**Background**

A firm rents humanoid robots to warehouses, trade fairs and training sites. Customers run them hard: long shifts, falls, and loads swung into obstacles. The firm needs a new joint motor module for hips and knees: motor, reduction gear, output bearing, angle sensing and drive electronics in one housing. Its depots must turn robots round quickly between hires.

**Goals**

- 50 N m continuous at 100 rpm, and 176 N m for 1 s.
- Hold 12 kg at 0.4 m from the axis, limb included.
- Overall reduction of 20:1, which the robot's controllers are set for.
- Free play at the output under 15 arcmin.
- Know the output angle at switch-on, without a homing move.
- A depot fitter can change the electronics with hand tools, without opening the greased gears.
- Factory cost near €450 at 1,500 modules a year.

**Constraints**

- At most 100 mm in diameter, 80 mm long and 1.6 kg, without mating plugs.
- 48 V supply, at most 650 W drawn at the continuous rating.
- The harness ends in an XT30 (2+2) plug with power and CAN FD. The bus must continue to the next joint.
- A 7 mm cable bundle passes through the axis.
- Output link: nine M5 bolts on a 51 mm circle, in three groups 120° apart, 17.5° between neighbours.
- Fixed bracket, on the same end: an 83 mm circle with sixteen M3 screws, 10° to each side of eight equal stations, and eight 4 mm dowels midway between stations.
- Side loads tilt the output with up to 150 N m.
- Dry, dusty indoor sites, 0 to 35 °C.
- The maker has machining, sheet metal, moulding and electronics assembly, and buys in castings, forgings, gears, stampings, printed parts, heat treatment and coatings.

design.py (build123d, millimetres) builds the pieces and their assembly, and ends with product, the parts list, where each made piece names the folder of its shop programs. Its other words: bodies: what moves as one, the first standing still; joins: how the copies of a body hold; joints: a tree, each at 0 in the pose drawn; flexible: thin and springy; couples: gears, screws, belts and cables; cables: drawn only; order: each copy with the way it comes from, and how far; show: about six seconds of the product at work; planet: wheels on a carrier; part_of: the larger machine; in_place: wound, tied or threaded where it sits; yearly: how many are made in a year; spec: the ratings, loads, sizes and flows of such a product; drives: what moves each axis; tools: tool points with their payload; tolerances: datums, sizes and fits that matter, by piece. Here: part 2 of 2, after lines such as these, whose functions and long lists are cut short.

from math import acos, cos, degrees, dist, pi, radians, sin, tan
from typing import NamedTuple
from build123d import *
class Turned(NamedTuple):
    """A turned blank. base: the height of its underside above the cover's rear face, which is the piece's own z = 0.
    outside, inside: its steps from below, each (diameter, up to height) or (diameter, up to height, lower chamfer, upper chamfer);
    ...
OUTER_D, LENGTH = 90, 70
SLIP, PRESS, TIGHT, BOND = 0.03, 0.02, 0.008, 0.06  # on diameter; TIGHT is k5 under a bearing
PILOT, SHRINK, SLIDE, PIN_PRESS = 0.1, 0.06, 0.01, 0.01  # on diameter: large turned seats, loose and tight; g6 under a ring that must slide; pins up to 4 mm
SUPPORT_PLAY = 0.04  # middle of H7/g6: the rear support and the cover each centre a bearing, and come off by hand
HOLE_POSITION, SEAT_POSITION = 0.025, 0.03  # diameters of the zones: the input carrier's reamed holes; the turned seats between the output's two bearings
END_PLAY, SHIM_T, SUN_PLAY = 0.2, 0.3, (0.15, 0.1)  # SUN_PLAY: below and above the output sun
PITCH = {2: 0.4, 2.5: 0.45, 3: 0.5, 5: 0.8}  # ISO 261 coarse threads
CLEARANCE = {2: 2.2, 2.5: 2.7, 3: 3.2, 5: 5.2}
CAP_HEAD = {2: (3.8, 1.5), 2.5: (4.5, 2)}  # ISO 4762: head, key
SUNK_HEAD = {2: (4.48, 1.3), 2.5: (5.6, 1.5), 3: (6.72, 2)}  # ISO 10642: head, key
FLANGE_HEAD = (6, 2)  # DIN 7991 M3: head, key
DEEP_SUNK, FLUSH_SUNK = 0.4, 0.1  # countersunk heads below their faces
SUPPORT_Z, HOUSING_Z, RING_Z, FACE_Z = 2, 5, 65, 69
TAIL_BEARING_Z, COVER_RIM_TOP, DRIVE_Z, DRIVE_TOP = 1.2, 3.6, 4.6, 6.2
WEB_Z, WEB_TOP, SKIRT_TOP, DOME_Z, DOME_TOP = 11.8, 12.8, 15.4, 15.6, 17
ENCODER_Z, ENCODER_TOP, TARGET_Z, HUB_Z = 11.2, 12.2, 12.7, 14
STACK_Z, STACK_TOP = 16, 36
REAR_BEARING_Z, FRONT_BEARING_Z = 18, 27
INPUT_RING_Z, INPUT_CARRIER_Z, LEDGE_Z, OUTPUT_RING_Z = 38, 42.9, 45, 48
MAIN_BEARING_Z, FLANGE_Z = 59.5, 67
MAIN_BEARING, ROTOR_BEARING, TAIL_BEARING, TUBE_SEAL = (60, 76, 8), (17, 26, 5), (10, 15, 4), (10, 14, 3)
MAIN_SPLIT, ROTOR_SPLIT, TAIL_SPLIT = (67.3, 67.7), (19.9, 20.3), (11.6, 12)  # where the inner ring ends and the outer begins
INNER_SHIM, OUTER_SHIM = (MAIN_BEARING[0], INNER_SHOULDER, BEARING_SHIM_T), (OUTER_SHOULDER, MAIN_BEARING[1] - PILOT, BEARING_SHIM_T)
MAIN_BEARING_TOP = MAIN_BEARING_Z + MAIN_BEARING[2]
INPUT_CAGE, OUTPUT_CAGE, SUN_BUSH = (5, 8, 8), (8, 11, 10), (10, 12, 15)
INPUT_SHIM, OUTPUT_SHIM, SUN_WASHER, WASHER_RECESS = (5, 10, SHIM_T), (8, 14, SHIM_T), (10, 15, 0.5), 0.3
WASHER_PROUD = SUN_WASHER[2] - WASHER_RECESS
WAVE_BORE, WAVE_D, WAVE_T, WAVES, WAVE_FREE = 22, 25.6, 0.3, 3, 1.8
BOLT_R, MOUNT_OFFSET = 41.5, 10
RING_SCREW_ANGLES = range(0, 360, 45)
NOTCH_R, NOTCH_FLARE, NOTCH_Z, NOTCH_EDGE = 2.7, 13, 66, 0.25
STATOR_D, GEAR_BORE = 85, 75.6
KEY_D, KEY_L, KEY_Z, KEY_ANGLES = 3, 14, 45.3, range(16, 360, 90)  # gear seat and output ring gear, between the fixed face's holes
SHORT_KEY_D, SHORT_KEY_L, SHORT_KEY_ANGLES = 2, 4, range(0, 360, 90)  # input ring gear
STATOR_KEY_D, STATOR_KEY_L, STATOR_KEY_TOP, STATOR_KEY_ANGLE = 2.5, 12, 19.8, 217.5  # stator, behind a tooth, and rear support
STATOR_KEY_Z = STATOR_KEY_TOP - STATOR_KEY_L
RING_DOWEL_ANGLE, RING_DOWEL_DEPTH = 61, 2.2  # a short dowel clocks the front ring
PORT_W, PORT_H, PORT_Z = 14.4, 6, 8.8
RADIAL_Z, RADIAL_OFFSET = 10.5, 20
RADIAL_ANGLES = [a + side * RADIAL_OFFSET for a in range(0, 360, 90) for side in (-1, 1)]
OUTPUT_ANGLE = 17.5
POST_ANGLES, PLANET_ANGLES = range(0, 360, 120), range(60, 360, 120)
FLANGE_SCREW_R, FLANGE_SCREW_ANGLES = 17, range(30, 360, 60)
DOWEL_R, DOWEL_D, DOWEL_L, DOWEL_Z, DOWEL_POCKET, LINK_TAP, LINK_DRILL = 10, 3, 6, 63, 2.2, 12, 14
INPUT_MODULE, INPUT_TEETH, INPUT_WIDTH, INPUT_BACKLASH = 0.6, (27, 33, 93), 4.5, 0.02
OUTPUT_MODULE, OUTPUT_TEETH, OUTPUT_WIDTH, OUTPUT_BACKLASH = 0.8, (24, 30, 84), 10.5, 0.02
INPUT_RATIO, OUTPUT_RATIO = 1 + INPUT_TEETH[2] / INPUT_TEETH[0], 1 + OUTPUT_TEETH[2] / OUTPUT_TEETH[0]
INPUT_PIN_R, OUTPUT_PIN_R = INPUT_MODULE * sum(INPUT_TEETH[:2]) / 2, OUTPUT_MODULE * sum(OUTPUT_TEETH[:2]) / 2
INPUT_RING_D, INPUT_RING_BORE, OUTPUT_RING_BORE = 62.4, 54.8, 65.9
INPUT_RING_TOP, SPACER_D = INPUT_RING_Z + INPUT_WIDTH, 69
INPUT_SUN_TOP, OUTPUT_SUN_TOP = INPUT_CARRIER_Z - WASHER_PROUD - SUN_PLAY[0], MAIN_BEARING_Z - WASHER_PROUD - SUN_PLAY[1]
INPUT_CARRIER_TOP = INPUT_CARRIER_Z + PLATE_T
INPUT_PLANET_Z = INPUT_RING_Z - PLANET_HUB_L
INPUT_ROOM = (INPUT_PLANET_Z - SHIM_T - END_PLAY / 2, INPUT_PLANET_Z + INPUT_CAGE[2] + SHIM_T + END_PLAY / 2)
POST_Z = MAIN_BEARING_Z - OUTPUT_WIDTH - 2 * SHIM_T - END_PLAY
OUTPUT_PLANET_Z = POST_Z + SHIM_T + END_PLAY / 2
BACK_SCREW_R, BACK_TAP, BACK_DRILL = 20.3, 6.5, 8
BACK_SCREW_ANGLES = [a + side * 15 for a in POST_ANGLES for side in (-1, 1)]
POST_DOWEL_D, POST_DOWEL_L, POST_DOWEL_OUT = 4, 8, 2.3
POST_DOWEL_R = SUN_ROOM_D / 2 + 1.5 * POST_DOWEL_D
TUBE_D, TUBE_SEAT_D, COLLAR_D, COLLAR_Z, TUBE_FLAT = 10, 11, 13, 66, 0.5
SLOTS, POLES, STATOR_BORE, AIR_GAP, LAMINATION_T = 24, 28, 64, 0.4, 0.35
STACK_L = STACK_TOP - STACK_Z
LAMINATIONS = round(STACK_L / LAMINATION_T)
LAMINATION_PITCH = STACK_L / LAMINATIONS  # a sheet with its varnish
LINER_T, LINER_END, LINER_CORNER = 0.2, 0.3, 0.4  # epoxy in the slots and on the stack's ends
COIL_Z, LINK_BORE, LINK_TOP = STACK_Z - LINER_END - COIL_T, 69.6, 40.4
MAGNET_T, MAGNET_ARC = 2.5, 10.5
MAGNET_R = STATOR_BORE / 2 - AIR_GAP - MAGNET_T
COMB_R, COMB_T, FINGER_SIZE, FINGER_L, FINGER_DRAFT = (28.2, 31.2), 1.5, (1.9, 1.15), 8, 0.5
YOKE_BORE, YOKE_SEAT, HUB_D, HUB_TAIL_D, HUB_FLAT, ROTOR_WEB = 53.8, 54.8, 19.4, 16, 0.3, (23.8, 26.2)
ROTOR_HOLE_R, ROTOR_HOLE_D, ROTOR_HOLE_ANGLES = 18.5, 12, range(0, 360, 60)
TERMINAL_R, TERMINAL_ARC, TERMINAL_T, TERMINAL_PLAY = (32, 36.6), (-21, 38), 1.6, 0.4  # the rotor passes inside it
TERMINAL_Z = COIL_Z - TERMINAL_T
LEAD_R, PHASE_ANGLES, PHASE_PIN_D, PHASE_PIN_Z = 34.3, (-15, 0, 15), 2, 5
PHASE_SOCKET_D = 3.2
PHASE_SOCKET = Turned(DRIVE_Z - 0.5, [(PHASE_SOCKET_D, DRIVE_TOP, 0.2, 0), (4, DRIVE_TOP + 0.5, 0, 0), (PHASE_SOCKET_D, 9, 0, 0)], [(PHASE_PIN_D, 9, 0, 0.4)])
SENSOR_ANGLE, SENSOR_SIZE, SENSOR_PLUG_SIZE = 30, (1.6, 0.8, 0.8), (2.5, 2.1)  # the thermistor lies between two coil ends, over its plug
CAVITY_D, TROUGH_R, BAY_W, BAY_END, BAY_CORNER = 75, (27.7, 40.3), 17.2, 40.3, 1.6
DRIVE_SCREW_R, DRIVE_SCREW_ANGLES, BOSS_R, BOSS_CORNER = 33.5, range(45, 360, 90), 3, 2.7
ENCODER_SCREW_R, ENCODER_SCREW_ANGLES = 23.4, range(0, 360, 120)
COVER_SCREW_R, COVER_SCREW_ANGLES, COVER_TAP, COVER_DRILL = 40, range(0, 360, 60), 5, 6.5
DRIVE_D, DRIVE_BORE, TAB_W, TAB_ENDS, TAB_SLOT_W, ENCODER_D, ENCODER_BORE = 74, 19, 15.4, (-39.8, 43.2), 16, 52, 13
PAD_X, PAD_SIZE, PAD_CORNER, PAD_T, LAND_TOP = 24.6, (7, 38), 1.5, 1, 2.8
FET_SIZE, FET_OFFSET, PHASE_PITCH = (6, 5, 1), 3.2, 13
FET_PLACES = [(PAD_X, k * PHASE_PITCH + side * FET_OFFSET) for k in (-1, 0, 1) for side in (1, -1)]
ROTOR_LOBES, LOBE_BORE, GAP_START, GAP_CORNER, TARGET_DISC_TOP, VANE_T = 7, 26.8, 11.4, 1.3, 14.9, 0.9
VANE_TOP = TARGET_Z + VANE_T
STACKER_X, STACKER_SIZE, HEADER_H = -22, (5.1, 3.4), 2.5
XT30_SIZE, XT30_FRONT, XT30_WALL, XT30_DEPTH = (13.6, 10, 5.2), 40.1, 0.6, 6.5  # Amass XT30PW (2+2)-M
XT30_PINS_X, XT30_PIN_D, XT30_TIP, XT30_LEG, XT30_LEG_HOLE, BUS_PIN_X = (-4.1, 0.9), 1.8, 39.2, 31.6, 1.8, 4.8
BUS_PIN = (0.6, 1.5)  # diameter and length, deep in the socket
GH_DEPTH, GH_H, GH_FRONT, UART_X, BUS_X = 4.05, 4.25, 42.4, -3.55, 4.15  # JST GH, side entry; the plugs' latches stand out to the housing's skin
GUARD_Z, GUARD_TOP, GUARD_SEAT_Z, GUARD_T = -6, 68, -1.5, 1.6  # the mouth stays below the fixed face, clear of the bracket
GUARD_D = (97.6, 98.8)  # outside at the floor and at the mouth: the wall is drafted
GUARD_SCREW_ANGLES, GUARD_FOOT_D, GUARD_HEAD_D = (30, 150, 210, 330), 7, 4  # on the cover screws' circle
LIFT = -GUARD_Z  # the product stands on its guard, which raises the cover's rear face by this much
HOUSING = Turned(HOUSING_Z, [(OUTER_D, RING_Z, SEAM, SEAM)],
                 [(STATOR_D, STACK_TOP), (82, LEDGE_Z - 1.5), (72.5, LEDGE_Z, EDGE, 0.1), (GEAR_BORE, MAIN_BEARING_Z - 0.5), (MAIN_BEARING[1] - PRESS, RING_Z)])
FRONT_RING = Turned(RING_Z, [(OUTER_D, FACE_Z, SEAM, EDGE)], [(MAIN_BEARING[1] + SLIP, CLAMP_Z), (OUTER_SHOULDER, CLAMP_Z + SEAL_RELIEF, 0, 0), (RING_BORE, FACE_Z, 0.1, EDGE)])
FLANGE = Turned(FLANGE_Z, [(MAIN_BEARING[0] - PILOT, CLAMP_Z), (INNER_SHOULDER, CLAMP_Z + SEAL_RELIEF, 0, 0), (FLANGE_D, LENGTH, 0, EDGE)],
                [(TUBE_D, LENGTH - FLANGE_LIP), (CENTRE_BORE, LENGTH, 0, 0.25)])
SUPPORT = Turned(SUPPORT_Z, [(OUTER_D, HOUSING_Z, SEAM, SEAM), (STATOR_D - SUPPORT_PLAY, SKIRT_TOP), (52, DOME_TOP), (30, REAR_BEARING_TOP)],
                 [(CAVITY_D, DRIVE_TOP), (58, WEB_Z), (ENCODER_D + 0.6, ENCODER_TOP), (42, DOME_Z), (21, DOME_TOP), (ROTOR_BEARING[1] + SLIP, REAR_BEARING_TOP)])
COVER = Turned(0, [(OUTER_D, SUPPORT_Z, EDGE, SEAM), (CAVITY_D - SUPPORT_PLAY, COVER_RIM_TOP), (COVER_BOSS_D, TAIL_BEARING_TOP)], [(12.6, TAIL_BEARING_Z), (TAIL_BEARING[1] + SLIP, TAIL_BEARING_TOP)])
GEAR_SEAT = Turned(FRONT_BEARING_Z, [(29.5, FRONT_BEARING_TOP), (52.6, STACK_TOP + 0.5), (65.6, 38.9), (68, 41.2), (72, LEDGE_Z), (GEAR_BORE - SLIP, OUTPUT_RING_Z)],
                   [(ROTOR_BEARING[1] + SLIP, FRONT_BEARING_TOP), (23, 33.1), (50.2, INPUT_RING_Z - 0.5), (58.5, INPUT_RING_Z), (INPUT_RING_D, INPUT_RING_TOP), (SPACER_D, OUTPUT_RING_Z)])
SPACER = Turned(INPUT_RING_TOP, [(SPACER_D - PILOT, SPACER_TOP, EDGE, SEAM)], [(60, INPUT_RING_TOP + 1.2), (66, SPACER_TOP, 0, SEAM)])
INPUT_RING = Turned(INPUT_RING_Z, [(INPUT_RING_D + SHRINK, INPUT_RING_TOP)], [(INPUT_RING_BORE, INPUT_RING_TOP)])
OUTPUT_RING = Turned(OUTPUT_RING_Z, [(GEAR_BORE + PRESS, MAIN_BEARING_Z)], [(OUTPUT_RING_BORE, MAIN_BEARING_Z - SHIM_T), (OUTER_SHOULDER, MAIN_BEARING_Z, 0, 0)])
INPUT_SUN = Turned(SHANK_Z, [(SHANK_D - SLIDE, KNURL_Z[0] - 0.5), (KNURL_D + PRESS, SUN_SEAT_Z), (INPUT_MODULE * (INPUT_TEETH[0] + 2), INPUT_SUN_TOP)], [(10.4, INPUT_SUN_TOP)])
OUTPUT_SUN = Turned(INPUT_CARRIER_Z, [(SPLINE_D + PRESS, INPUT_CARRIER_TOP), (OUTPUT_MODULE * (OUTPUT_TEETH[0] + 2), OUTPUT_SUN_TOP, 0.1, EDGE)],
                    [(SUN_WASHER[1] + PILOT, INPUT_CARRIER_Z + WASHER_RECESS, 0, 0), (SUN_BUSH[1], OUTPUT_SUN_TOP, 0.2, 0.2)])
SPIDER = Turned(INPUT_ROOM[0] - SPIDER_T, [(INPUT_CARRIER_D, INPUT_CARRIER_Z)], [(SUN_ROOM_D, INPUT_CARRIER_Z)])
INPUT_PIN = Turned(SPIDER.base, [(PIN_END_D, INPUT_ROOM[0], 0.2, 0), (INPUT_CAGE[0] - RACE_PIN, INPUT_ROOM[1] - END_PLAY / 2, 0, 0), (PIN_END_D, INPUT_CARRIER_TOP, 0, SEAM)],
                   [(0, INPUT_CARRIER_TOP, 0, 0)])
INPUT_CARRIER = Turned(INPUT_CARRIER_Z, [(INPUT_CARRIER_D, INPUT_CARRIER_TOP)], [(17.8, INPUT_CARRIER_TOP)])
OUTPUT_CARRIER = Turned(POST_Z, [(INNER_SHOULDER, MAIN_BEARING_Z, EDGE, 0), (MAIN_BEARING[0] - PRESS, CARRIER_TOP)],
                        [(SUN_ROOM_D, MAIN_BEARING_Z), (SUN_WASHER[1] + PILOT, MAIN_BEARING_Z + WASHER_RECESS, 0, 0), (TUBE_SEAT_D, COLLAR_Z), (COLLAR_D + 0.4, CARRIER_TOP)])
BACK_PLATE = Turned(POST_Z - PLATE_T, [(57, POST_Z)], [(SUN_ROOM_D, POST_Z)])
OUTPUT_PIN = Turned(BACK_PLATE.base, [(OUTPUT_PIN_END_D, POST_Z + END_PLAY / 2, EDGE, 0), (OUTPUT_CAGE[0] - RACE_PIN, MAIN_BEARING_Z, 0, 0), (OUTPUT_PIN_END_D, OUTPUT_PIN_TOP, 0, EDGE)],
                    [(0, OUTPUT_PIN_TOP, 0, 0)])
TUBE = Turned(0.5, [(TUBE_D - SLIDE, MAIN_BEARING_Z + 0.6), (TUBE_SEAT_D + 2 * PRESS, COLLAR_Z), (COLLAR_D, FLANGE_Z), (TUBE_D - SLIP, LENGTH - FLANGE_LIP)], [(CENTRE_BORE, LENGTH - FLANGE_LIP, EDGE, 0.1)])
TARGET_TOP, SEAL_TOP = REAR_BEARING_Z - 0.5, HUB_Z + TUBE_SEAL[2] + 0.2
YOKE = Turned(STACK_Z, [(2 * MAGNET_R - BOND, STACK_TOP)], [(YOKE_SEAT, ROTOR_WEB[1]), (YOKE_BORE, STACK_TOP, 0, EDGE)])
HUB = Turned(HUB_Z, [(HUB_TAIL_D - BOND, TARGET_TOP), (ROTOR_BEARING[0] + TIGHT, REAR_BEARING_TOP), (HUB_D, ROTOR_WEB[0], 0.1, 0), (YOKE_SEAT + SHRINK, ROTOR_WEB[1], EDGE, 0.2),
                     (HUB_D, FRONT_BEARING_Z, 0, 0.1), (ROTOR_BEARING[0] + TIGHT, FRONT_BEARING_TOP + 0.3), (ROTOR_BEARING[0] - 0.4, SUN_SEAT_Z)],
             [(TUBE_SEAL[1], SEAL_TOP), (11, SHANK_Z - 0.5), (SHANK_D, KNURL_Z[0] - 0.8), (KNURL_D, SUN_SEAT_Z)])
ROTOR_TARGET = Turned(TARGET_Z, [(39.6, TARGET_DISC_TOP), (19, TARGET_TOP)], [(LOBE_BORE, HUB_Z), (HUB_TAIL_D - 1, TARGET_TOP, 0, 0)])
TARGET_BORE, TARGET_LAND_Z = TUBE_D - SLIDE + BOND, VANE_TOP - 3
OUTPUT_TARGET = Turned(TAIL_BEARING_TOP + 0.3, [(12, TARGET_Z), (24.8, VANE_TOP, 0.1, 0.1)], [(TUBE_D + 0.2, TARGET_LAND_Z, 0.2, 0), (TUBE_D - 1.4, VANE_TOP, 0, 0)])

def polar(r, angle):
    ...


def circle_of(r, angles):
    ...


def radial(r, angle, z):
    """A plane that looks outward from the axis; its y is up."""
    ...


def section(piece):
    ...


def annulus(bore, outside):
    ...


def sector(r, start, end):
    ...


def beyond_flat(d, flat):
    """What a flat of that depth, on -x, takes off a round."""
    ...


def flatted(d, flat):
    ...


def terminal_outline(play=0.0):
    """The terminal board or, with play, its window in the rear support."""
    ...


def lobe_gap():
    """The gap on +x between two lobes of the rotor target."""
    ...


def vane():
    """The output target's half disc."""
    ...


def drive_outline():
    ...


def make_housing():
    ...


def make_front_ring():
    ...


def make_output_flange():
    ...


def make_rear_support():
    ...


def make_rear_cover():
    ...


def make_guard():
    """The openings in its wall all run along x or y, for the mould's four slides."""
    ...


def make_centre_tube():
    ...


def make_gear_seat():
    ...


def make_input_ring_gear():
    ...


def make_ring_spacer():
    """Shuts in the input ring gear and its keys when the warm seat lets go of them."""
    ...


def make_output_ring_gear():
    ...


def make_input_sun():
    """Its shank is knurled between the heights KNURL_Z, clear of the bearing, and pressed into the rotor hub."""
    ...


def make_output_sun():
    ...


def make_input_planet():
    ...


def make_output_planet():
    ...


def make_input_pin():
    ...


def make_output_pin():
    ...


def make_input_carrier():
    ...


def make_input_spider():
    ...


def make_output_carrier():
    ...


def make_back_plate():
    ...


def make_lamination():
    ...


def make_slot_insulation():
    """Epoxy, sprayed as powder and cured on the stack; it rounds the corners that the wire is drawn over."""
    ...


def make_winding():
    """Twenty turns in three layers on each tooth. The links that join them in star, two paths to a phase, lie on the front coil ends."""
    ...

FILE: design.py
def make_terminal_board():
    with BuildPart() as board:
        extrude(terminal_outline(), TERMINAL_T)
        with Locations(circle_of(LEAD_R, PHASE_ANGLES)):
            Hole((PHASE_PIN_D + PILOT) / 2)
    return board.part


def make_rotor_hub():
    """The rim of its web is knurled and pressed into the yoke."""
    with BuildPart() as hub:
        revolve(section(HUB), Axis.Z)
        with Locations(circle_of(ROTOR_HOLE_R, ROTOR_HOLE_ANGLES)):
            Hole(ROTOR_HOLE_D / 2)
        extrude(beyond_flat(HUB_TAIL_D - BOND, HUB_FLAT), TARGET_TOP - HUB_Z, mode=Mode.SUBTRACT)  # clocks the encoder target
    return hub.part


def make_rotor_yoke():
    with BuildPart() as yoke:
        revolve(section(YOKE), Axis.Z)
    return yoke.part


def make_magnet_comb():
    """Its ring stops the magnets, and its fingers space them."""
    with BuildPart() as comb:
        extrude(annulus(2 * COMB_R[0], 2 * COMB_R[1]), COMB_T)
        with BuildSketch(Plane.XY.offset(COMB_T)):
            with PolarLocations(MAGNET_R + FINGER_SIZE[0] / 2, POLES, (MAGNET_ARC + 360 / POLES) / 2):
                Rectangle(*FINGER_SIZE)
        extrude(amount=FINGER_L, taper=FINGER_DRAFT)
    return comb.part


def make_magnet():
    with BuildPart() as magnet:
        with BuildSketch():
            add(annulus(2 * MAGNET_R, 2 * (MAGNET_R + MAGNET_T)))
            add(sector(STATOR_BORE, 0, MAGNET_ARC), mode=Mode.INTERSECT)
        extrude(amount=STACK_L)
        chamfer(magnet.edges().filter_by(GeomType.CIRCLE), 0.2)
    return magnet.part


# ---- Encoders and drive
def make_rotor_target():
    with BuildPart() as target:
        revolve(section(ROTOR_TARGET), Axis.Z)
        with BuildSketch():
            with PolarLocations(0, ROTOR_LOBES):
                add(lobe_gap())
            add(flatted(HUB_TAIL_D, HUB_FLAT))
        extrude(amount=TARGET_TOP - TARGET_Z, mode=Mode.SUBTRACT)
    return target.part


def make_output_target():
    with BuildPart() as target:
        revolve(section(OUTPUT_TARGET), Axis.Z)
        extrude(vane(), VANE_TOP, mode=Mode.INTERSECT)
        extrude(flatted(TARGET_BORE, TUBE_FLAT), VANE_TOP, mode=Mode.SUBTRACT)
    return target.part


def make_encoder_board():
    with BuildPart() as board:
        extrude(annulus(ENCODER_BORE, ENCODER_D), ENCODER_TOP - ENCODER_Z)
        with Locations(circle_of(ENCODER_SCREW_R, ENCODER_SCREW_ANGLES)):
            Hole(CLEARANCE[2] / 2)
    return board.part


def make_drive_board():
    with BuildPart() as board:
        extrude(drive_outline(), DRIVE_TOP - DRIVE_Z)
        with Locations(circle_of(DRIVE_SCREW_R, DRIVE_SCREW_ANGLES)):
            Hole(CLEARANCE[2] / 2)
        with Locations(circle_of(LEAD_R, PHASE_ANGLES)):
            Hole((PHASE_SOCKET_D + PILOT) / 2)
        with Locations([(x, -XT30_LEG) for x in XT30_PINS_X]):
            Hole(XT30_LEG_HOLE / 2)
    return board.part


def make_thermal_pad():
    """Drawn at its free thickness: the transistors press it down by a fifth."""
    with BuildPart() as pad:
        with BuildSketch():
            RectangleRounded(*PAD_SIZE, PAD_CORNER)
        extrude(amount=PAD_T)
    return pad.part


# ---- Bought parts
ON_FLOOR = (Align.CENTER, Align.CENTER, Align.MIN)


def make_block(size):
    with BuildPart() as block:
        Box(*size, align=ON_FLOOR)
    return block.part


def make_sleeve(size, bore_play=0.0, end_play=0.0):
    with BuildPart() as sleeve:
        extrude(annulus(size[0] + bore_play, size[1]), size[2] - end_play)
    return sleeve.part


def make_bearing_rings(size, split):
    bore, outside, width = size
    with BuildPart() as inner:
        revolve(section(Turned(0, [(split[0], width, 0, 0)], [(bore, width, 0.2, 0.2)])), Axis.Z)
    with BuildPart() as outer:
        revolve(section(Turned(0, [(outside, width, 0.2, 0.2)], [(split[1], width, 0, 0)])), Axis.Z)
    return inner.part, outer.part


def make_tube_seal():
    """Its lip looks toward the gears, and is drawn into the tube that it presses on."""
    lip, outside, width = TUBE_SEAL[0] / 2 - 0.1, TUBE_SEAL[1] / 2, TUBE_SEAL[2]
    with BuildPart() as seal:
        with BuildSketch(Plane.XZ):
            Polygon((lip + 0.6, 0), (outside, 0), (outside, width), (outside - 0.7, width), (outside - 0.7, 0.9), (lip + 0.9, 0.9), (lip + 0.5, width - 0.4), (lip, width - 0.7), align=None)
        revolve(axis=Axis.Z)
    return seal.part


def make_phase_socket():
    with BuildPart() as socket:
        revolve(section(PHASE_SOCKET), Axis.Z)
    return socket.part


def make_dowel(d, length):
    with BuildPart() as dowel:
        Cylinder(d / 2, length, align=ON_FLOOR)
        chamfer(dowel.edges().filter_by(GeomType.CIRCLE), d / 10)
    return dowel.part


def make_cap_screw(d, length):
    head, key = CAP_HEAD[d]
    with BuildPart() as screw:
        Cylinder(head / 2, d, align=ON_FLOOR)
        with Locations((0, 0, -length)):
            Cylinder(d / 2, length, align=ON_FLOOR)
        rims = screw.edges().filter_by(GeomType.CIRCLE).sort_by(Axis.Z)
        chamfer([rims[0], rims[-1]], d / 10)
        with BuildSketch(Plane.XY.offset(d)):
            RegularPolygon(key / 2, 6, major_radius=False)
        extrude(amount=-0.55 * d, mode=Mode.SUBTRACT)
    return screw.part


def make_sunk_screw(d, length, head, key):
    with BuildPart() as screw:
        with BuildSketch(Plane.XZ):
            Polygon((0, 0), (0, -length), (0.4 * d, -length), (d / 2, d / 10 - length), (d / 2, (d - head) / 2), (head / 2, 0), align=None)
        revolve(axis=Axis.Z)
        with BuildSketch():
            RegularPolygon(key / 2, 6, major_radius=False, rotation=30)
        extrude(amount=-d / 2, mode=Mode.SUBTRACT)
    return screw.part


def make_wave_spring():
    """Drawn at its free height. Pressed 0.8 into the gap under the rear rotor bearing, it gives 23 N."""
    steps, rise = 8 * WAVES, (WAVE_FREE - WAVE_T) / 2
    with BuildPart() as spring:
        for half in (0, steps // 2):
            for k in range(half, half + steps // 2 + 1):
                angle = 360 * k / steps
                at = (*polar((WAVE_BORE + WAVE_D) / 4, angle), rise * cos(radians(WAVES * angle)))
                with BuildSketch(Plane(at, x_dir=(*polar(1, angle), 0), z_dir=(*polar(1, angle + 90), 0))):
                    Rectangle((WAVE_D - WAVE_BORE) / 2, WAVE_T)
            loft(ruled=True)
    return spring.part


def make_power_socket():
    """Its mouth is at y = 0 and looks along -y."""
    width, depth, height = XT30_SIZE
    with BuildPart() as socket:
        with BuildSketch(Plane.XZ):
            RectangleRounded(width, height, 0.8)
        extrude(amount=-depth)
        with BuildSketch(Plane.XZ) as mouth:
            Rectangle(width - 2 * XT30_WALL, height - 2 * XT30_WALL)
            chamfer(mouth.vertices().group_by(Axis.X)[-1], 0.8)  # keys the plug
        extrude(amount=-XT30_DEPTH, mode=Mode.SUBTRACT)
    return socket.part


def make_contact(d, length):
    with BuildPart() as contact:
        Cylinder(d / 2, length, align=ON_FLOOR)
        fillet(contact.edges().sort_by(Axis.Z)[-1], d / 3)
    return contact.part


def make_gh_socket(poles):
    """Its mouth is at y = 0 and looks along +y."""
    width = 3.25 + 1.25 * poles
    with BuildPart() as socket:
        Box(width, GH_DEPTH, GH_H, align=(Align.CENTER, Align.MAX, Align.MIN))
        with BuildSketch(Plane.XZ):
            with Locations((0, 1.8)):
                Rectangle(width - 1.8, 2.4)
            with Locations((0, 3.2)):  # the latch's way keys the plug
                Rectangle(width - 3.6, 1)
        extrude(amount=3, mode=Mode.SUBTRACT)
    return socket.part


# ---- Places. Each gear is turned so that its teeth lie in mesh.
def at(z, angle=0.0):
    return Location((0, 0, LIFT + z), (0, 0, angle))


def outward(r, angle, z):
    return Location((*polar(r, angle), LIFT + z), (0, 0, angle))


def round_axis(r, angles, z, turn=0.0, down=False):
    return [Location((*polar(r, a + turn), LIFT + z), (180 if down else 0, 0, 0)) for a in angles]


def in_mesh(r, z, carrier_angle, teeth):
    return [Location((*polar(r, carrier_angle + a), LIFT + z), (0, 0, (carrier_angle + a) * (1 - teeth[2] / teeth[1]))) for a in PLANET_ANGLES]


MIDDLE_ANGLE = (OUTPUT_ANGLE + PLANET_ANGLES[0]) * OUTPUT_RATIO + 180 / OUTPUT_TEETH[0]
ROTOR_ANGLE = (MIDDLE_ANGLE + PLANET_ANGLES[0]) * INPUT_RATIO
CONTACT_Y = XT30_DEPTH - XT30_FRONT

if __name__ == "__main__":
    lamination, magnet, fet = make_lamination(), make_magnet(), make_block(FET_SIZE)
    input_planet, output_planet, input_pin, output_pin = make_input_planet(), make_output_planet(), make_input_pin(), make_output_pin()
    input_cage, output_cage = make_sleeve(INPUT_CAGE, end_play=END_PLAY), make_sleeve(OUTPUT_CAGE)
    input_shim, output_shim, sun_washer = (make_sleeve(size, 0.15) for size in (INPUT_SHIM, OUTPUT_SHIM, SUN_WASHER))
    main_inner, main_outer = make_bearing_rings(MAIN_BEARING, MAIN_SPLIT)
    rotor_inner, rotor_outer = make_bearing_rings(ROTOR_BEARING, ROTOR_SPLIT)
    tail_inner, tail_outer = make_bearing_rings(TAIL_BEARING, TAIL_SPLIT)
    long_key, short_key = make_dowel(KEY_D, KEY_L), make_dowel(SHORT_KEY_D, SHORT_KEY_L)
    dowel, post_dowel = make_dowel(DOWEL_D, DOWEL_L), make_dowel(POST_DOWEL_D, POST_DOWEL_L)
    phase_pin, phase_socket = make_contact(PHASE_PIN_D, COIL_Z - PHASE_PIN_Z), make_phase_socket()
    ring_screw, board_screw, guard_screw = make_cap_screw(2.5, 8), make_cap_screw(2, 5), make_cap_screw(2, 8)
    radial_screw, flange_screw = make_sunk_screw(3, 6, *SUNK_HEAD[3]), make_sunk_screw(3, 8, *FLANGE_HEAD)
    plate_screw, cover_screw = make_sunk_screw(2.5, 8, *SUNK_HEAD[2.5]), make_sunk_screw(2, 6, *SUNK_HEAD[2])
    power_contact, bus_contact = make_contact(XT30_PIN_D, XT30_TIP + CONTACT_Y), make_contact(*BUS_PIN)

    assembly = Compound(children=[
        at(HOUSING.base) * make_housing(),  # Housing-1
        at(FRONT_RING.base) * make_front_ring(),  # Front ring-1
        at(SUPPORT.base) * make_rear_support(),  # Rear support-1
        at(COVER.base) * make_rear_cover(),  # Rear cover-1
        at(GUARD_Z) * make_guard(),  # Guard-1
        at(FLANGE.base, OUTPUT_ANGLE) * make_output_flange(),  # Output flange-1
        at(TUBE.base, OUTPUT_ANGLE) * make_centre_tube(),  # Centre tube-1
        *[place * ring_screw for place in round_axis(BOLT_R, RING_SCREW_ANGLES, NOTCH_Z)],  # Ring screw
        *[radial(OUTER_D / 2 - DEEP_SUNK, a, LIFT + RADIAL_Z).location * radial_screw for a in RADIAL_ANGLES],  # Radial screw
        *[place * flange_screw for place in round_axis(FLANGE_SCREW_R, FLANGE_SCREW_ANGLES, LENGTH - DEEP_SUNK, OUTPUT_ANGLE)],  # Flange screw
        *[place * cover_screw for place in round_axis(COVER_SCREW_R, COVER_SCREW_ANGLES, FLUSH_SUNK, down=True)],  # Cover screw
        *[place * guard_screw for place in round_axis(COVER_SCREW_R, GUARD_SCREW_ANGLES, GUARD_SEAT_Z, down=True)],  # Guard screw
        at(MAIN_BEARING_Z) * main_inner,  # Main bearing inner-1
        at(MAIN_BEARING_Z) * main_outer,  # Main bearing outer-1
        at(MAIN_BEARING_TOP) * make_sleeve(INNER_SHIM),  # Inner bearing shim-1
        at(MAIN_BEARING_TOP) * make_sleeve(OUTER_SHIM),  # Outer bearing shim-1
        at(OUTPUT_CARRIER.base, OUTPUT_ANGLE) * make_output_carrier(),  # Output carrier-1
        at(BACK_PLATE.base, OUTPUT_ANGLE) * make_back_plate(),  # Back plate-1
        *[place * plate_screw for place in round_axis(BACK_SCREW_R, BACK_SCREW_ANGLES, BACK_PLATE.base + FLUSH_SUNK, OUTPUT_ANGLE, down=True)],  # Plate screw
        *[place * post_dowel for place in round_axis(POST_DOWEL_R, POST_ANGLES, POST_Z - POST_DOWEL_OUT, OUTPUT_ANGLE)],  # Post dowel
        *[place * dowel for place in round_axis(DOWEL_R, POST_ANGLES, DOWEL_Z, OUTPUT_ANGLE)],  # Flange dowel
        *[place * output_pin for place in round_axis(OUTPUT_PIN_R, PLANET_ANGLES, OUTPUT_PIN.base, OUTPUT_ANGLE)],  # Output pin
        *[place * output_planet for place in in_mesh(OUTPUT_PIN_R, OUTPUT_PLANET_Z, OUTPUT_ANGLE, OUTPUT_TEETH)],  # Output planet
        *[place * output_cage for place in round_axis(OUTPUT_PIN_R, PLANET_ANGLES, POST_Z + SHIM_T, OUTPUT_ANGLE)],  # Output needle cage
        *[place * output_shim for z in (MAIN_BEARING_Z - SHIM_T, POST_Z) for place in round_axis(OUTPUT_PIN_R, PLANET_ANGLES, z, OUTPUT_ANGLE)],  # Output washer
        at(OUTPUT_RING.base) * make_output_ring_gear(),  # Output ring gear-1
        *[place * long_key for place in round_axis(GEAR_BORE / 2, KEY_ANGLES, KEY_Z)],  # Long dowel
        at(OUTPUT_SUN.base, MIDDLE_ANGLE) * make_output_sun(),  # Output sun-1
        at((OUTPUT_SUN.base + WASHER_RECESS + OUTPUT_SUN_TOP - SUN_BUSH[2]) / 2) * make_sleeve(SUN_BUSH, 0.06),  # Sun bush-1
        *[at(z - WASHER_PROUD) * sun_washer for z in (INPUT_CARRIER_Z, MAIN_BEARING_Z)],  # Sun washer
        at(INPUT_CARRIER.base, MIDDLE_ANGLE) * make_input_carrier(),  # Input carrier-1
        at(SPIDER.base, MIDDLE_ANGLE) * make_input_spider(),  # Input spider-1
        *[place * plate_screw for place in round_axis(BACK_SCREW_R, BACK_SCREW_ANGLES, INPUT_CARRIER_TOP - FLUSH_SUNK, MIDDLE_ANGLE)],  # Plate screw
        *[place * post_dowel for place in round_axis(POST_DOWEL_R, POST_ANGLES, INPUT_CARRIER_Z + POST_DOWEL_OUT - POST_DOWEL_L, MIDDLE_ANGLE)],  # Post dowel
        *[place * input_pin for place in round_axis(INPUT_PIN_R, PLANET_ANGLES, INPUT_PIN.base, MIDDLE_ANGLE)],  # Input pin
        *[place * input_planet for place in in_mesh(INPUT_PIN_R, INPUT_PLANET_Z, MIDDLE_ANGLE, INPUT_TEETH)],  # Input planet
        *[place * input_cage for place in round_axis(INPUT_PIN_R, PLANET_ANGLES, INPUT_ROOM[0] + SHIM_T, MIDDLE_ANGLE)],  # Input needle cage
        *[place * input_shim for z in (INPUT_ROOM[1] - SHIM_T, INPUT_ROOM[0]) for place in round_axis(INPUT_PIN_R, PLANET_ANGLES, z, MIDDLE_ANGLE)],  # Input washer
        at(INPUT_RING.base) * make_input_ring_gear(),  # Input ring gear-1
        *[place * short_key for place in round_axis(INPUT_RING_D / 2, SHORT_KEY_ANGLES, INPUT_RING_TOP - SHORT_KEY_L)],  # Short dowel
        Location((*polar(BOLT_R, RING_DOWEL_ANGLE), LIFT + RING_Z - RING_DOWEL_DEPTH)) * short_key,  # Short dowel-5
        at(SPACER.base) * make_ring_spacer(),  # Ring spacer-1
        at(GEAR_SEAT.base) * make_gear_seat(),  # Gear seat-1
        at(INPUT_SUN.base, ROTOR_ANGLE) * make_input_sun(),  # Input sun-1
        at(HUB.base) * make_rotor_hub(),  # Rotor hub-1
        at(YOKE.base) * make_rotor_yoke(),  # Rotor yoke-1
        at(SEAL_TOP - TUBE_SEAL[2]) * make_tube_seal(),  # Tube seal-1
        at(STACK_Z - COMB_T) * make_magnet_comb(),  # Magnet comb-1
        *[at(STACK_Z, k * 360 / POLES) * magnet for k in range(0, POLES, 2)],  # Magnet
        *[at(STACK_Z, k * 360 / POLES) * magnet for k in range(1, POLES, 2)],  # South magnet
        *[at(z) * rotor_inner for z in (FRONT_BEARING_Z, REAR_BEARING_Z)],  # Rotor bearing inner
        *[at(z) * rotor_outer for z in (FRONT_BEARING_Z, REAR_BEARING_Z)],  # Rotor bearing outer
        at((DOME_TOP + REAR_BEARING_Z) / 2) * make_wave_spring(),  # Wave spring-1
        *[at(STACK_Z + k * LAMINATION_PITCH) * lamination for k in range(LAMINATIONS)],  # Stator lamination
        Location((*polar(STATOR_D / 2, STATOR_KEY_ANGLE), LIFT + STATOR_KEY_Z)) * make_dowel(STATOR_KEY_D, STATOR_KEY_L),  # Stator key-1
        at(STACK_Z) * make_slot_insulation(),  # Slot insulation-1
        at(STACK_Z) * make_winding(),  # Stator winding-1
        outward(LEAD_R, SENSOR_ANGLE, COIL_Z) * make_block(SENSOR_SIZE),  # Thermistor-1
        at(TERMINAL_Z) * make_terminal_board(),  # Terminal board-1
        *[place * phase_pin for place in round_axis(LEAD_R, PHASE_ANGLES, COIL_Z, down=True)],  # Phase pin
        *[place * phase_socket for place in round_axis(LEAD_R, PHASE_ANGLES, PHASE_SOCKET.base)],  # Phase socket
        outward(LEAD_R, SENSOR_ANGLE, TERMINAL_Z - HEADER_H) * make_block((*SENSOR_PLUG_SIZE, HEADER_H)),  # Sensor plug-1
        outward(LEAD_R, SENSOR_ANGLE, DRIVE_TOP) * make_block((*SENSOR_PLUG_SIZE, TERMINAL_Z - HEADER_H - DRIVE_TOP)),  # Sensor socket-1
        at(ROTOR_TARGET.base) * make_rotor_target(),  # Rotor encoder target-1
        at(OUTPUT_TARGET.base, OUTPUT_ANGLE) * make_output_target(),  # Output encoder target-1
        Location((0, 0, LIFT + ENCODER_TOP), (180, 0, 0)) * make_encoder_board(),  # Encoder board-1
        Location((STACKER_X, 0, LIFT + ENCODER_Z - HEADER_H)) * make_block((*STACKER_SIZE, HEADER_H)),  # Encoder plug-1
        Location((STACKER_X, 0, LIFT + DRIVE_TOP)) * make_block((*STACKER_SIZE, ENCODER_Z - HEADER_H - DRIVE_TOP)),  # Encoder socket-1
        at(DRIVE_Z) * make_drive_board(),  # Drive board-1
        *[place * board_screw for place in round_axis(ENCODER_SCREW_R, ENCODER_SCREW_ANGLES, ENCODER_Z, down=True)],  # Board screw
        *[place * board_screw for place in round_axis(DRIVE_SCREW_R, DRIVE_SCREW_ANGLES, DRIVE_Z, down=True)],  # Board screw
        *[Location((x, y, LIFT + DRIVE_Z - FET_SIZE[2])) * fet for x, y in FET_PLACES],  # Transistor
        Location((PAD_X, 0, LIFT + LAND_TOP)) * make_thermal_pad(),  # Thermal pad-1
        Location((0, -XT30_FRONT, LIFT + PORT_Z)) * make_power_socket(),  # Power socket-1
        *[Location((x, CONTACT_Y, LIFT + PORT_Z), (90, 0, 0)) * power_contact for x in XT30_PINS_X],  # Power contact
        *[Location((BUS_PIN_X, CONTACT_Y, LIFT + PORT_Z + side), (90, 0, 0)) * bus_contact for side in (-1, 1)],  # Bus contact
        Location((UART_X, GH_FRONT, LIFT + DRIVE_TOP)) * make_gh_socket(3),  # Tuning socket-1
        Location((BUS_X, GH_FRONT, LIFT + DRIVE_TOP)) * make_gh_socket(2),  # Bus socket-1
        at(TAIL_BEARING_Z) * tail_inner,  # Tail bearing inner-1
        at(TAIL_BEARING_Z) * tail_outer,  # Tail bearing outer-1
    ])


# ---- The product
def copies(name, last, first=1):
    return [f"{name}-{k}" for k in range(first, last + 1)]


def made(name, material, finish):
    return {name: {"folder": name.lower().replace(" ", "_"), "material": material, "finish": finish}}


def from_front(*names, travel=40):
    return {"put": list(names), "from": [0, 0, 1], "travel": travel}


def from_rear(*names, travel=40):
    return {"put": list(names), "from": [0, 0, -1], "travel": travel}


def hinge(name, on, z, r=0.0, angle=0.0):
    return {"name": name, "type": "hinge", "on": on, "moves": name, "at": [*polar(r, angle), LIFT + z], "axis": [0, 0, 1]}


def point(piece, r, height, angle=0.0):
    return [*polar(r, angle), height - piece.base]


def seat(piece, d, height, size):
    """A turned seat that runs true to the piece's datums."""
    return {"at": point(piece, 0, height), "d": d, "size": size, "position": SEAT_POSITION}

def reamed(piece, r, angles, height):
    return [{"at": point(piece, r, height, a), "size": "H7", "position": HOLE_POSITION} for a in angles]


AL_7075, AL_6061, GEAR_STEEL, ALLOY_STEEL = "aluminium 7075-T6", "aluminium 6061-T6", "case-hardening steel 16MnCr5", "alloy steel 42CrMo4"
BLACK, GENERAL = "black anodised", "ISO 2768-mK"
# The main bearing: C 5.7 kN, C0 8.7 kN, which is 290 N m of tilt
CROSSED_ROLLER = "crossed roller bearing RA6008UU, sealed on both sides, 60x76x8"
BALL_6803, BALL_6700 = "ball bearing 6803-2RS, 17x26x5", "ball bearing 6700-2RS, 10x15x4"
XT30, ARC_MAGNET = "connector Amass XT30PW(2+2)-M, 15 A, 30 A peak", "arc magnet NdFeB N48SH 20x5.6x2.5"
THREE = (1, 2, 3)
STACK = copies("Stator lamination", LAMINATIONS)
MAGNETS = copies("Magnet", POLES // 2) + copies("South magnet", POLES // 2)

product = {
    "name": "Robot joint module 90 mm, 20:1",
    "yearly": 1500,
    "part_of": "humanoid robot",
    "pieces": {
        **made("Housing", AL_7075, BLACK),
        **made("Front ring", AL_7075, BLACK),
        **made("Rear support", AL_7075, BLACK),
        **made("Rear cover", AL_6061, "aluminium"),
        **made("Guard", "PA6-GF30", "black plastic"),
        **made("Output flange", AL_7075, "aluminium"),
        **made("Centre tube", ALLOY_STEEL, "blackened steel"),
        **made("Output carrier", AL_7075, "aluminium"),
        **made("Back plate", AL_7075, "aluminium"),
        **made("Output planet", GEAR_STEEL, "steel"),
        **made("Output ring gear", ALLOY_STEEL, "steel"),  # both rings are cut from steel tempered to 32 HRC and never quenched; their nitriding is left out
        **made("Output sun", GEAR_STEEL, "steel"),
        **made("Input carrier", ALLOY_STEEL, "steel"),
        **made("Input spider", AL_7075, "aluminium"),
        **made("Input pin", "bearing steel 100Cr6", "steel"),
        **made("Output pin", "bearing steel 100Cr6", "steel"),
        **made("Input planet", GEAR_STEEL, "steel"),
        **made("Input ring gear", ALLOY_STEEL, "steel"),
        **made("Ring spacer", AL_6061, "aluminium"),
        **made("Input sun", GEAR_STEEL, "steel"),
        **made("Gear seat", AL_7075, "aluminium"),
        **made("Rotor hub", "steel C45", "steel"),
        **made("Rotor yoke", "structural steel S355", "steel"),
        **made("Stator lamination", "electrical steel M270-35A", "steel"),  # EN 10106; the strip comes with insulating bonding varnish on both sides
        **made("Rotor encoder target", AL_6061, "aluminium"),
        **made("Output encoder target", AL_6061, "aluminium"),
        **made("Encoder board", "FR4", "green plastic"),
        **made("Drive board", "FR4", "black plastic"),
        **made("Terminal board", "FR4", "green plastic"),
        **made("Magnet comb", "PA6-GF30", "black plastic"),
        **made("Thermal pad", "silicone", "#7fa8d0 plastic"),
        "Stator winding": {"bought": "enamelled copper wire 0.65 mm class 200, motor winding 48 V, 24 coils of 20 turns", "material": "copper", "finish": "copper", "grams": 92},
        "Slot insulation": {"bought": "epoxy insulating resin powder, class 180", "finish": "#3f7fbf plastic", "grams": 5},
        "Magnet": {"bought": f"{ARC_MAGNET}, north pole outward", "material": "steel", "finish": "nickel", "grams": 2.1},
        "South magnet": {"bought": f"{ARC_MAGNET}, south pole outward", "material": "steel", "finish": "nickel", "grams": 2.1},
        "Thermistor": {"bought": "NTC thermistor 10k, 0603", "finish": "black plastic", "grams": 0.01},
        "Main bearing inner": {"bought": CROSSED_ROLLER, "material": "steel", "finish": "steel", "grams": 41},
        "Main bearing outer": {"bought": CROSSED_ROLLER, "material": "steel", "finish": "steel", "grams": 49},
        # Each shim is chosen 0.04 thicker than the gap that is measured over its ring
        "Inner bearing shim": {"bought": "precision shim ring 60x63.6x0.2, from a set of 0.1 to 0.4 in steps of 0.02", "material": "steel", "finish": "steel"},
        "Outer bearing shim": {"bought": "precision shim ring 71x75.9x0.2, from a set of 0.1 to 0.4 in steps of 0.02", "material": "steel", "finish": "steel"},
        "Tube seal": {"bought": "shaft lip seal G 10x14x3, NBR", "material": "rubber NBR", "finish": "black rubber", "grams": 0.5},
        "Rotor bearing inner": {"bought": BALL_6803, "material": "steel", "finish": "steel", "grams": 2.6},
        "Rotor bearing outer": {"bought": BALL_6803, "material": "steel", "finish": "steel", "grams": 4.9},
        "Tail bearing inner": {"bought": BALL_6700, "material": "steel", "finish": "steel", "grams": 0.7},
        "Tail bearing outer": {"bought": BALL_6700, "material": "steel", "finish": "steel", "grams": 1.2},
        "Output needle cage": {"bought": "needle roller bearing cage K8x11x10", "material": "steel", "finish": "steel", "grams": 1.8},
        "Input needle cage": {"bought": "needle roller bearing cage K5x8x8", "material": "steel", "finish": "steel", "grams": 0.7},
        "Sun bush": {"bought": "wrapped plain bush PTFE-lined 10x12x15", "material": "bronze", "finish": "bronze", "grams": 3.8},
        "Output washer": {"bought": "hardened shim washer DIN 988 8x14x0.3", "material": "steel", "finish": "steel"},
        "Input washer": {"bought": "hardened shim washer DIN 988 5x10x0.3", "material": "steel", "finish": "steel"},
        "Sun washer": {"bought": "bronze thrust washer 10x15x0.5", "material": "bronze", "finish": "bronze"},
        "Wave spring": {"bought": "wave spring washer 22x25.6x0.3, free height 1.8", "material": "spring steel", "finish": "steel", "flexible": True},
        "Long dowel": {"bought": "ISO2338 3x14"},
        "Short dowel": {"bought": "ISO2338 2x4"},
        "Stator key": {"bought": "ISO2338 2.5x12"},
        "Flange dowel": {"bought": "ISO2338 3x6"},
        "Post dowel": {"bought": "ISO2338 4x8"},
        # Every screw is set with medium-strength thread locker
        "Ring screw": {"bought": "ISO4762 M2.5x8", "finish": "blackened steel"},
        "Radial screw": {"bought": "ISO10642 M3x6", "finish": "blackened steel"},
        "Flange screw": {"bought": "countersunk socket screw DIN 7991 M3x8", "material": "steel", "finish": "blackened steel",
                         "threads": [{"male": True, "d": 3, "pitch": PITCH[3], "from": [0, 0, -1.5], "to": [0, 0, -8]}]},
        "Plate screw": {"bought": "ISO10642 M2.5x8", "finish": "blackened steel"},
        "Cover screw": {"bought": "ISO10642 M2x6", "finish": "blackened steel"},
        "Board screw": {"bought": "ISO4762 M2x5"},
        "Guard screw": {"bought": "ISO4762 M2x8"},
        "Transistor": {"bought": "MOSFET BSC035N10NS5, 100 V 100 A", "finish": "black plastic", "grams": 0.1},
        "Phase pin": {"bought": "board-to-board connector pin 2 mm, gold-plated", "material": "brass", "finish": "gold"},
        "Phase socket": {"bought": "board-to-board connector, spring receptacle for a 2 mm pin, 35 A", "material": "brass", "finish": "gold"},
        "Power socket": {"bought": XT30, "material": "PA6", "finish": "black plastic", "grams": 0.7},
        "Power contact": {"bought": XT30, "material": "brass", "finish": "gold"},
        "Bus contact": {"bought": XT30, "material": "brass", "finish": "gold"},
        "Tuning socket": {"bought": "connector JST SM03B-GHS-TB", "finish": "#e6dfc8 plastic", "grams": 0.2},
        "Bus socket": {"bought": "connector JST SM02B-GHS-TB", "finish": "#e6dfc8 plastic", "grams": 0.2},
        "Sensor plug": {"bought": "board-to-board connector, header 1x2, 1.27 pitch", "finish": "black plastic", "grams": 0.03},
        "Sensor socket": {"bought": "board-to-board connector, socket 1x2, 1.27 pitch", "finish": "black plastic", "grams": 0.05},
        "Encoder plug": {"bought": "board-to-board connector, header 2x4, 1.27 pitch", "finish": "black plastic", "grams": 0.1},
        "Encoder socket": {"bought": "board-to-board connector, socket 2x4, 1.27 pitch", "finish": "black plastic", "grams": 0.2},
    },
    # Needle cages and washers turn at speeds of their own, and are listed with what carries them
    "bodies": {
        "housing": ["Housing-1"],
        "output": ["Output flange-1", "Output carrier-1", "Back plate-1", "Centre tube-1", "Main bearing inner-1", "Tail bearing inner-1", "Output encoder target-1", "Sun washer-2", "Inner bearing shim-1",
                   *copies("Flange screw", 6), *copies("Flange dowel", 3), *copies("Plate screw", 6), *copies("Post dowel", 3),
                   *copies("Output pin", 3), *copies("Output washer", 6), *copies("Output needle cage", 3)],
        "input carrier": ["Input carrier-1", "Input spider-1", "Output sun-1", "Sun bush-1", "Sun washer-1", *copies("Plate screw", 12, 7), *copies("Post dowel", 6, 4),
                          *copies("Input pin", 3), *copies("Input washer", 6), *copies("Input needle cage", 3)],
        "rotor": ["Rotor hub-1", "Rotor yoke-1", "Input sun-1", "Rotor encoder target-1", "Tube seal-1", "Magnet comb-1", *copies("Rotor bearing inner", 2), *MAGNETS],
        **{f"output planet {k}": [f"Output planet-{k}"] for k in THREE},
        **{f"input planet {k}": [f"Input planet-{k}"] for k in THREE},
    },
    "joins": [
        *[[a, b, "glue"] for a, b in zip(STACK, STACK[1:])],
        *[[a, "Housing-1", "press"] for a in STACK[::7]],
        ["Slot insulation-1", STACK[0], "glue"], ["Slot insulation-1", STACK[-1], "glue"],
        *[[part, "Stator winding-1", "glue"] for part in ("Slot insulation-1", "Terminal board-1")],  # potted in a jig that the stack's key notch clocks
        *[[part, "Terminal board-1", "solder"] for part in ["Thermistor-1", "Sensor plug-1", *copies("Phase pin", 3)]],
        *[[part, "Rotor yoke-1", "glue"] for part in ["Magnet comb-1", *MAGNETS]],
        ["Input sun-1", "Rotor hub-1", "press"], ["Rotor hub-1", "Rotor yoke-1", "press"], ["Tube seal-1", "Rotor hub-1", "press"], ["Input ring gear-1", "Gear seat-1", "press"],
        ["Output sun-1", "Input carrier-1", "press"], ["Sun bush-1", "Output sun-1", "press"], ["Centre tube-1", "Output carrier-1", "press"],
        ["Sun washer-1", "Output sun-1", "glue"], ["Sun washer-2", "Output carrier-1", "glue"],
        # The output ring gear is pressed over its keys while their compound is wet, so that they set without play
        *[[part, "Housing-1", "glue"] for part in ["Gear seat-1", "Stator key-1", "Short dowel-5", *copies("Long dowel", 4)]],
        ["Output ring gear-1", "Housing-1", "press"],
        *[[p, "Back plate-1", "glue"] for p in copies("Output pin", 3) + copies("Post dowel", 3)],
        *[[p, "Input carrier-1", "glue"] for p in copies("Post dowel", 6, 4)],
        *[[p, "Input spider-1", "press"] for p in copies("Input pin", 3) + copies("Post dowel", 6, 4)],
        *[[p, "Output carrier-1", "press"] for p in copies("Output pin", 3) + copies("Flange dowel", 3) + copies("Post dowel", 3)],
        *[[p, "Gear seat-1", "glue"] for p in copies("Short dowel", 4)],
        *[[ring, "Rotor hub-1", "press"] for ring in copies("Rotor bearing inner", 2)],
        ["Rotor bearing outer-1", "Gear seat-1", "glue"],  # the rear bearing's outer ring slides in its seat, on the wave spring
        ["Tail bearing outer-1", "Rear cover-1", "glue"],
        ["Tail bearing inner-1", "Centre tube-1", "press"],  # a push fit, g6, that comes off with the cover
        ["Main bearing outer-1", "Housing-1", "press"],  # front ring and flange clamp the two rings through their shims
        # Each target is bonded on its flat, up to a shoulder, with epoxy for 150 C that is cured at 80 C; hot air frees it for service
        ["Rotor encoder target-1", "Rotor hub-1", "glue"], ["Output encoder target-1", "Centre tube-1", "glue"],
        *[[part, "Drive board-1", "solder"] for part in ["Power socket-1", "Tuning socket-1", "Bus socket-1", "Encoder socket-1", "Sensor socket-1", *copies("Phase socket", 3), *copies("Transistor", 6)]],
        ["Encoder plug-1", "Encoder board-1", "solder"], ["Thermal pad-1", "Rear cover-1", "glue"],  # the pad sticks by its own tack
    ],
    "joints": [
        hinge("output", "housing", RING_Z),
        hinge("input carrier", "output", OUTPUT_RING_Z),
        hinge("rotor", "housing", ROTOR_WEB[0]),
        *[hinge(f"output planet {k}", "output", OUTPUT_PLANET_Z + OUTPUT_WIDTH / 2, OUTPUT_PIN_R, OUTPUT_ANGLE + a) for k, a in zip(THREE, PLANET_ANGLES)],
        *[hinge(f"input planet {k}", "input carrier", INPUT_RING_Z + INPUT_WIDTH / 2, INPUT_PIN_R, MIDDLE_ANGLE + a) for k, a in zip(THREE, PLANET_ANGLES)],
    ],
    # The input carrier runs on the output's centre tube, so its joint turns 4.5 - 1 times as far as the output.
    "couples": [
        *[{"follows": f"output planet {k}", "drive": "output", "ratio": -OUTPUT_TEETH[2] / OUTPUT_TEETH[1], "between": [f"Output planet-{k}", "Output ring gear-1"], "planet": True} for k in THREE],
        {"follows": "input carrier", "drive": "output", "ratio": OUTPUT_RATIO - 1, "between": ["Output sun-1", "Output planet-1"], "planet": True},
        *[{"follows": f"input planet {k}", "drive": "output", "ratio": -OUTPUT_RATIO * INPUT_TEETH[2] / INPUT_TEETH[1], "between": [f"Input planet-{k}", "Input ring gear-1"], "planet": True} for k in THREE],
        {"follows": "rotor", "drive": "output", "ratio": round(INPUT_RATIO * OUTPUT_RATIO, 6), "between": ["Input sun-1", "Input planet-1"], "planet": True},
    ],
    # 0.16 N m/A x 20 x 0.92: 50 N m at 17 A and, with saturation, 176 N m at 70 A of peak phase current; 100 rpm at the rating, 120 free.
    "drives": [{"joint": "output", "by": ["Stator winding-1", "Rotor yoke-1"], "rated": 50, "peak": 176, "speed": 600, "brake": False}],
    "tools": [{"on": "Output flange-1", "at": [0, 0, LIFT + LENGTH], "payload_kg": 12}],
    # Rails: 48 V, 13 A rated and held under 30 A by the drive, from the robot through the power socket; 5 V, 1 A from the step-down converter; 3.3 V, 0.6 A from the regulator.
    # Motor: three half bridges on the drive board, through the terminal board's three 2 mm pins. Winding thermistor: through the sensor plug to an analogue input.
    # Encoders: 3.3 V and two sine and cosine pairs through the stacking connector. CAN FD: power socket and bus socket. UART: tuning socket.
    # It has no brake or fan; fuse, precharge and stop contactor are the robot's and cut the 48 V.
    # Above 58 V the drive shorts the phases through the low transistors, so that the winding takes the braking energy. Until then a 5 kW clamp
    # holds the bus under 70 V; the capacitors and transistors bear 100 V, the gate driver 80.
    "cables": [
        {"d": 1.3, "finish": "copper", "through": [["housing", [x, y, LIFT + z], [0, 0, -1]] for z in (STACK_Z - LINER_END, COIL_Z)]} for x, y in circle_of(LEAD_R, PHASE_ANGLES)
    ],
    "order": [
        {"put": ["Housing-1"]}, from_rear("Stator key-1"),
        {"group": "terminals", "steps": [{"put": ["Terminal board-1"]}, from_front("Thermistor-1"), from_rear("Sensor plug-1", *copies("Phase pin", 3))]},
        {"group": "stator", "steps": [{"put": STACK[:1]}, *[from_front(sheet, travel=10) for sheet in STACK[1:]], {"put": ["Slot insulation-1"], "in_place": "poured"},
                                      {"put": ["Stator winding-1"], "in_place": "wound"}, from_rear("@terminals")]},
        from_rear("@stator"), from_front("Short dowel-5", *copies("Long dowel", 4)),
        {"group": "gear seat", "steps": [{"put": ["Gear seat-1"]}, from_front(*copies("Short dowel", 4)), from_front("Input ring gear-1")]},
        from_front("@gear seat"), from_front("Ring spacer-1"), from_front("Output ring gear-1"),
        {"group": "rear support", "steps": [{"put": ["Rear support-1"]}, from_front("Wave spring-1")]},
        {"group": "rotor", "steps": [{"put": ["Rotor hub-1"]}, from_front("Rotor yoke-1"), from_rear("Magnet comb-1"), from_front(*MAGNETS),
                                     from_front("Rotor bearing outer-1", "Rotor bearing inner-1"), from_front("Input sun-1"), from_rear("Rotor bearing outer-2", "Rotor bearing inner-2"),
                                     from_rear("@rear support"), from_rear("Rotor encoder target-1")]},  # the target is held on its shoulder until it has cured, and shuts the support in
        from_rear("@rotor", travel=50),  # on a mandrel through its bore, which holds the magnets off the teeth
        *[{"put": [screw], "from": [*polar(1, a), 0], "travel": 15} for screw, a in zip(copies("Radial screw", 8), RADIAL_ANGLES)],
        from_rear("Tube seal-1"),
        # Teeth, needles and washers are packed with 8 g of synthetic lithium grease, NLGI 1 with EP additives.
        # The main bearing's seals, the front rotor bearing's seals and the tube seal keep it in.
        {"group": "sun and plate", "steps": [{"put": ["Output sun-1"]}, from_rear("Sun bush-1"), from_rear("Input carrier-1"), from_rear("Sun washer-1")]},
        {"group": "input stage", "steps": [{"put": ["Input spider-1"]}, from_front(*copies("Input pin", 3), *copies("Post dowel", 6, 4)), from_front(*copies("Input washer", 6, 4)),
                                           from_front(*copies("Input needle cage", 3)), from_front(*copies("Input planet", 3)), from_front(*copies("Input washer", 3)),
                                           from_front("@sun and plate"), from_front(*copies("Plate screw", 12, 7))]},
        from_front("@input stage"),
        {"group": "output stage", "steps": [{"put": ["Output carrier-1"]}, from_front(*copies("Flange dowel", 3)), from_front("Main bearing inner-1", "Main bearing outer-1"),
                                            from_rear("Sun washer-2", *copies("Output pin", 3), *copies("Post dowel", 3)), from_rear(*copies("Output washer", 3)),
                                            from_rear(*copies("Output needle cage", 3)), from_rear(*copies("Output planet", 3)), from_rear(*copies("Output washer", 6, 4)),
                                            from_rear("Back plate-1"), from_rear(*copies("Plate screw", 6)), from_front("Centre tube-1", travel=75)]},
        from_front("@output stage", travel=75),
        # Each shim is laid on its bearing ring; the chamfers of the front ring's bore and of the flange's spigot centre them.
        from_front("Outer bearing shim-1"), from_front("Front ring-1"), from_front(*copies("Ring screw", 8)),
        from_front("Inner bearing shim-1"), from_front("Output flange-1"), from_front(*copies("Flange screw", 6)),
        from_rear("Output encoder target-1"),
        {"group": "encoder", "steps": [{"put": ["Encoder board-1"]}, from_rear("Encoder plug-1")]},
        from_rear("@encoder"), from_rear(*copies("Board screw", 3)),
        {"group": "drive", "steps": [{"put": ["Drive board-1"]}, from_rear(*copies("Transistor", 6)), from_front("Encoder socket-1", "Tuning socket-1", "Bus socket-1", "Sensor socket-1", *copies("Phase socket", 3)),
                                     from_front("Power socket-1", *copies("Power contact", 2), *copies("Bus contact", 2))]},
        from_rear("@drive"), from_rear(*copies("Board screw", 7, 4)),
        {"group": "cover", "steps": [{"put": ["Rear cover-1"]}, from_front("Tail bearing outer-1", "Tail bearing inner-1"), from_front("Thermal pad-1")]},
        from_rear("@cover"), from_rear(*copies("Cover screw", 6)),
        from_rear("Guard-1", travel=80), from_rear(*copies("Guard screw", 4)),
    ],
    "tolerances": {
        # Each half of the input carrier has its six holes reamed in one set-up, so that any plate goes on any spider.
        "Input spider": {"general": GENERAL, "datums": [point(SPIDER, BACK_SCREW_R, INPUT_CARRIER_Z), *[point(SPIDER, POST_DOWEL_R, INPUT_CARRIER_Z - 1, a) for a in POST_ANGLES[:2]]],
                         "features": reamed(SPIDER, POST_DOWEL_R, POST_ANGLES, INPUT_CARRIER_Z - 1) + reamed(SPIDER, INPUT_PIN_R, PLANET_ANGLES, SPIDER.base + 1)},
        "Input carrier": {"general": GENERAL, "datums": [point(INPUT_CARRIER, BACK_SCREW_R, INPUT_CARRIER_Z), *[point(INPUT_CARRIER, POST_DOWEL_R, INPUT_CARRIER_Z + 1, a) for a in POST_ANGLES[:2]]],
                          "features": reamed(INPUT_CARRIER, POST_DOWEL_R, POST_ANGLES, INPUT_CARRIER_Z + 1) + reamed(INPUT_CARRIER, INPUT_PIN_R, PLANET_ANGLES, INPUT_CARRIER_TOP - 0.5)},
        # From the main bearing to the tail bearing, each piece sits on a turned pilot of the one before; second chuckings are in bored soft jaws.
        "Housing": {"general": GENERAL, "datums": [point(HOUSING, OUTER_D / 2 - 1, HOUSING_Z), point(HOUSING, STATOR_D / 2, HOUSING_Z + 2)],
                    "features": [seat(HOUSING, STATOR_D, HOUSING_Z + 2, "JS7"), seat(HOUSING, MAIN_BEARING[1] - PRESS, RING_Z - 2, "JS6")]},
        "Rear support": {"general": GENERAL, "datums": [point(SUPPORT, OUTER_D / 2 - 1, HOUSING_Z), point(SUPPORT, (STATOR_D - SUPPORT_PLAY) / 2, HOUSING_Z + 2)],
                         "features": [seat(SUPPORT, STATOR_D - SUPPORT_PLAY, HOUSING_Z + 2, "js6"), seat(SUPPORT, CAVITY_D, SUPPORT_Z + 1, "JS7")]},
        "Rear cover": {"general": GENERAL, "datums": [point(COVER, OUTER_D / 2 - 1, SUPPORT_Z), point(COVER, (CAVITY_D - SUPPORT_PLAY) / 2, SUPPORT_Z + 1)],
                       "features": [seat(COVER, CAVITY_D - SUPPORT_PLAY, SUPPORT_Z + 1, "js6"), seat(COVER, TAIL_BEARING[1] + SLIP, TAIL_BEARING_Z + 2, "JS7")]},
    },
    "show": [{"move": {"output": 120}, "seconds": 1.2}, {"move": {"output": -60}, "seconds": 1.4}, {"move": {"output": 0}, "seconds": 0.8}, {"move": {"output": 360}, "seconds": 3}],
    "spec": {"size": [GUARD_D[1], GUARD_D[1], LENGTH - GUARD_Z], "grams": 1443, "volts": 48, "watts": 650,
             "mates": [["Output flange-1", "PCD 51"], ["Front ring-1", "PCD 83"]],
             "loads": [{"joint": "output", "newton_metres": 176}]},
}
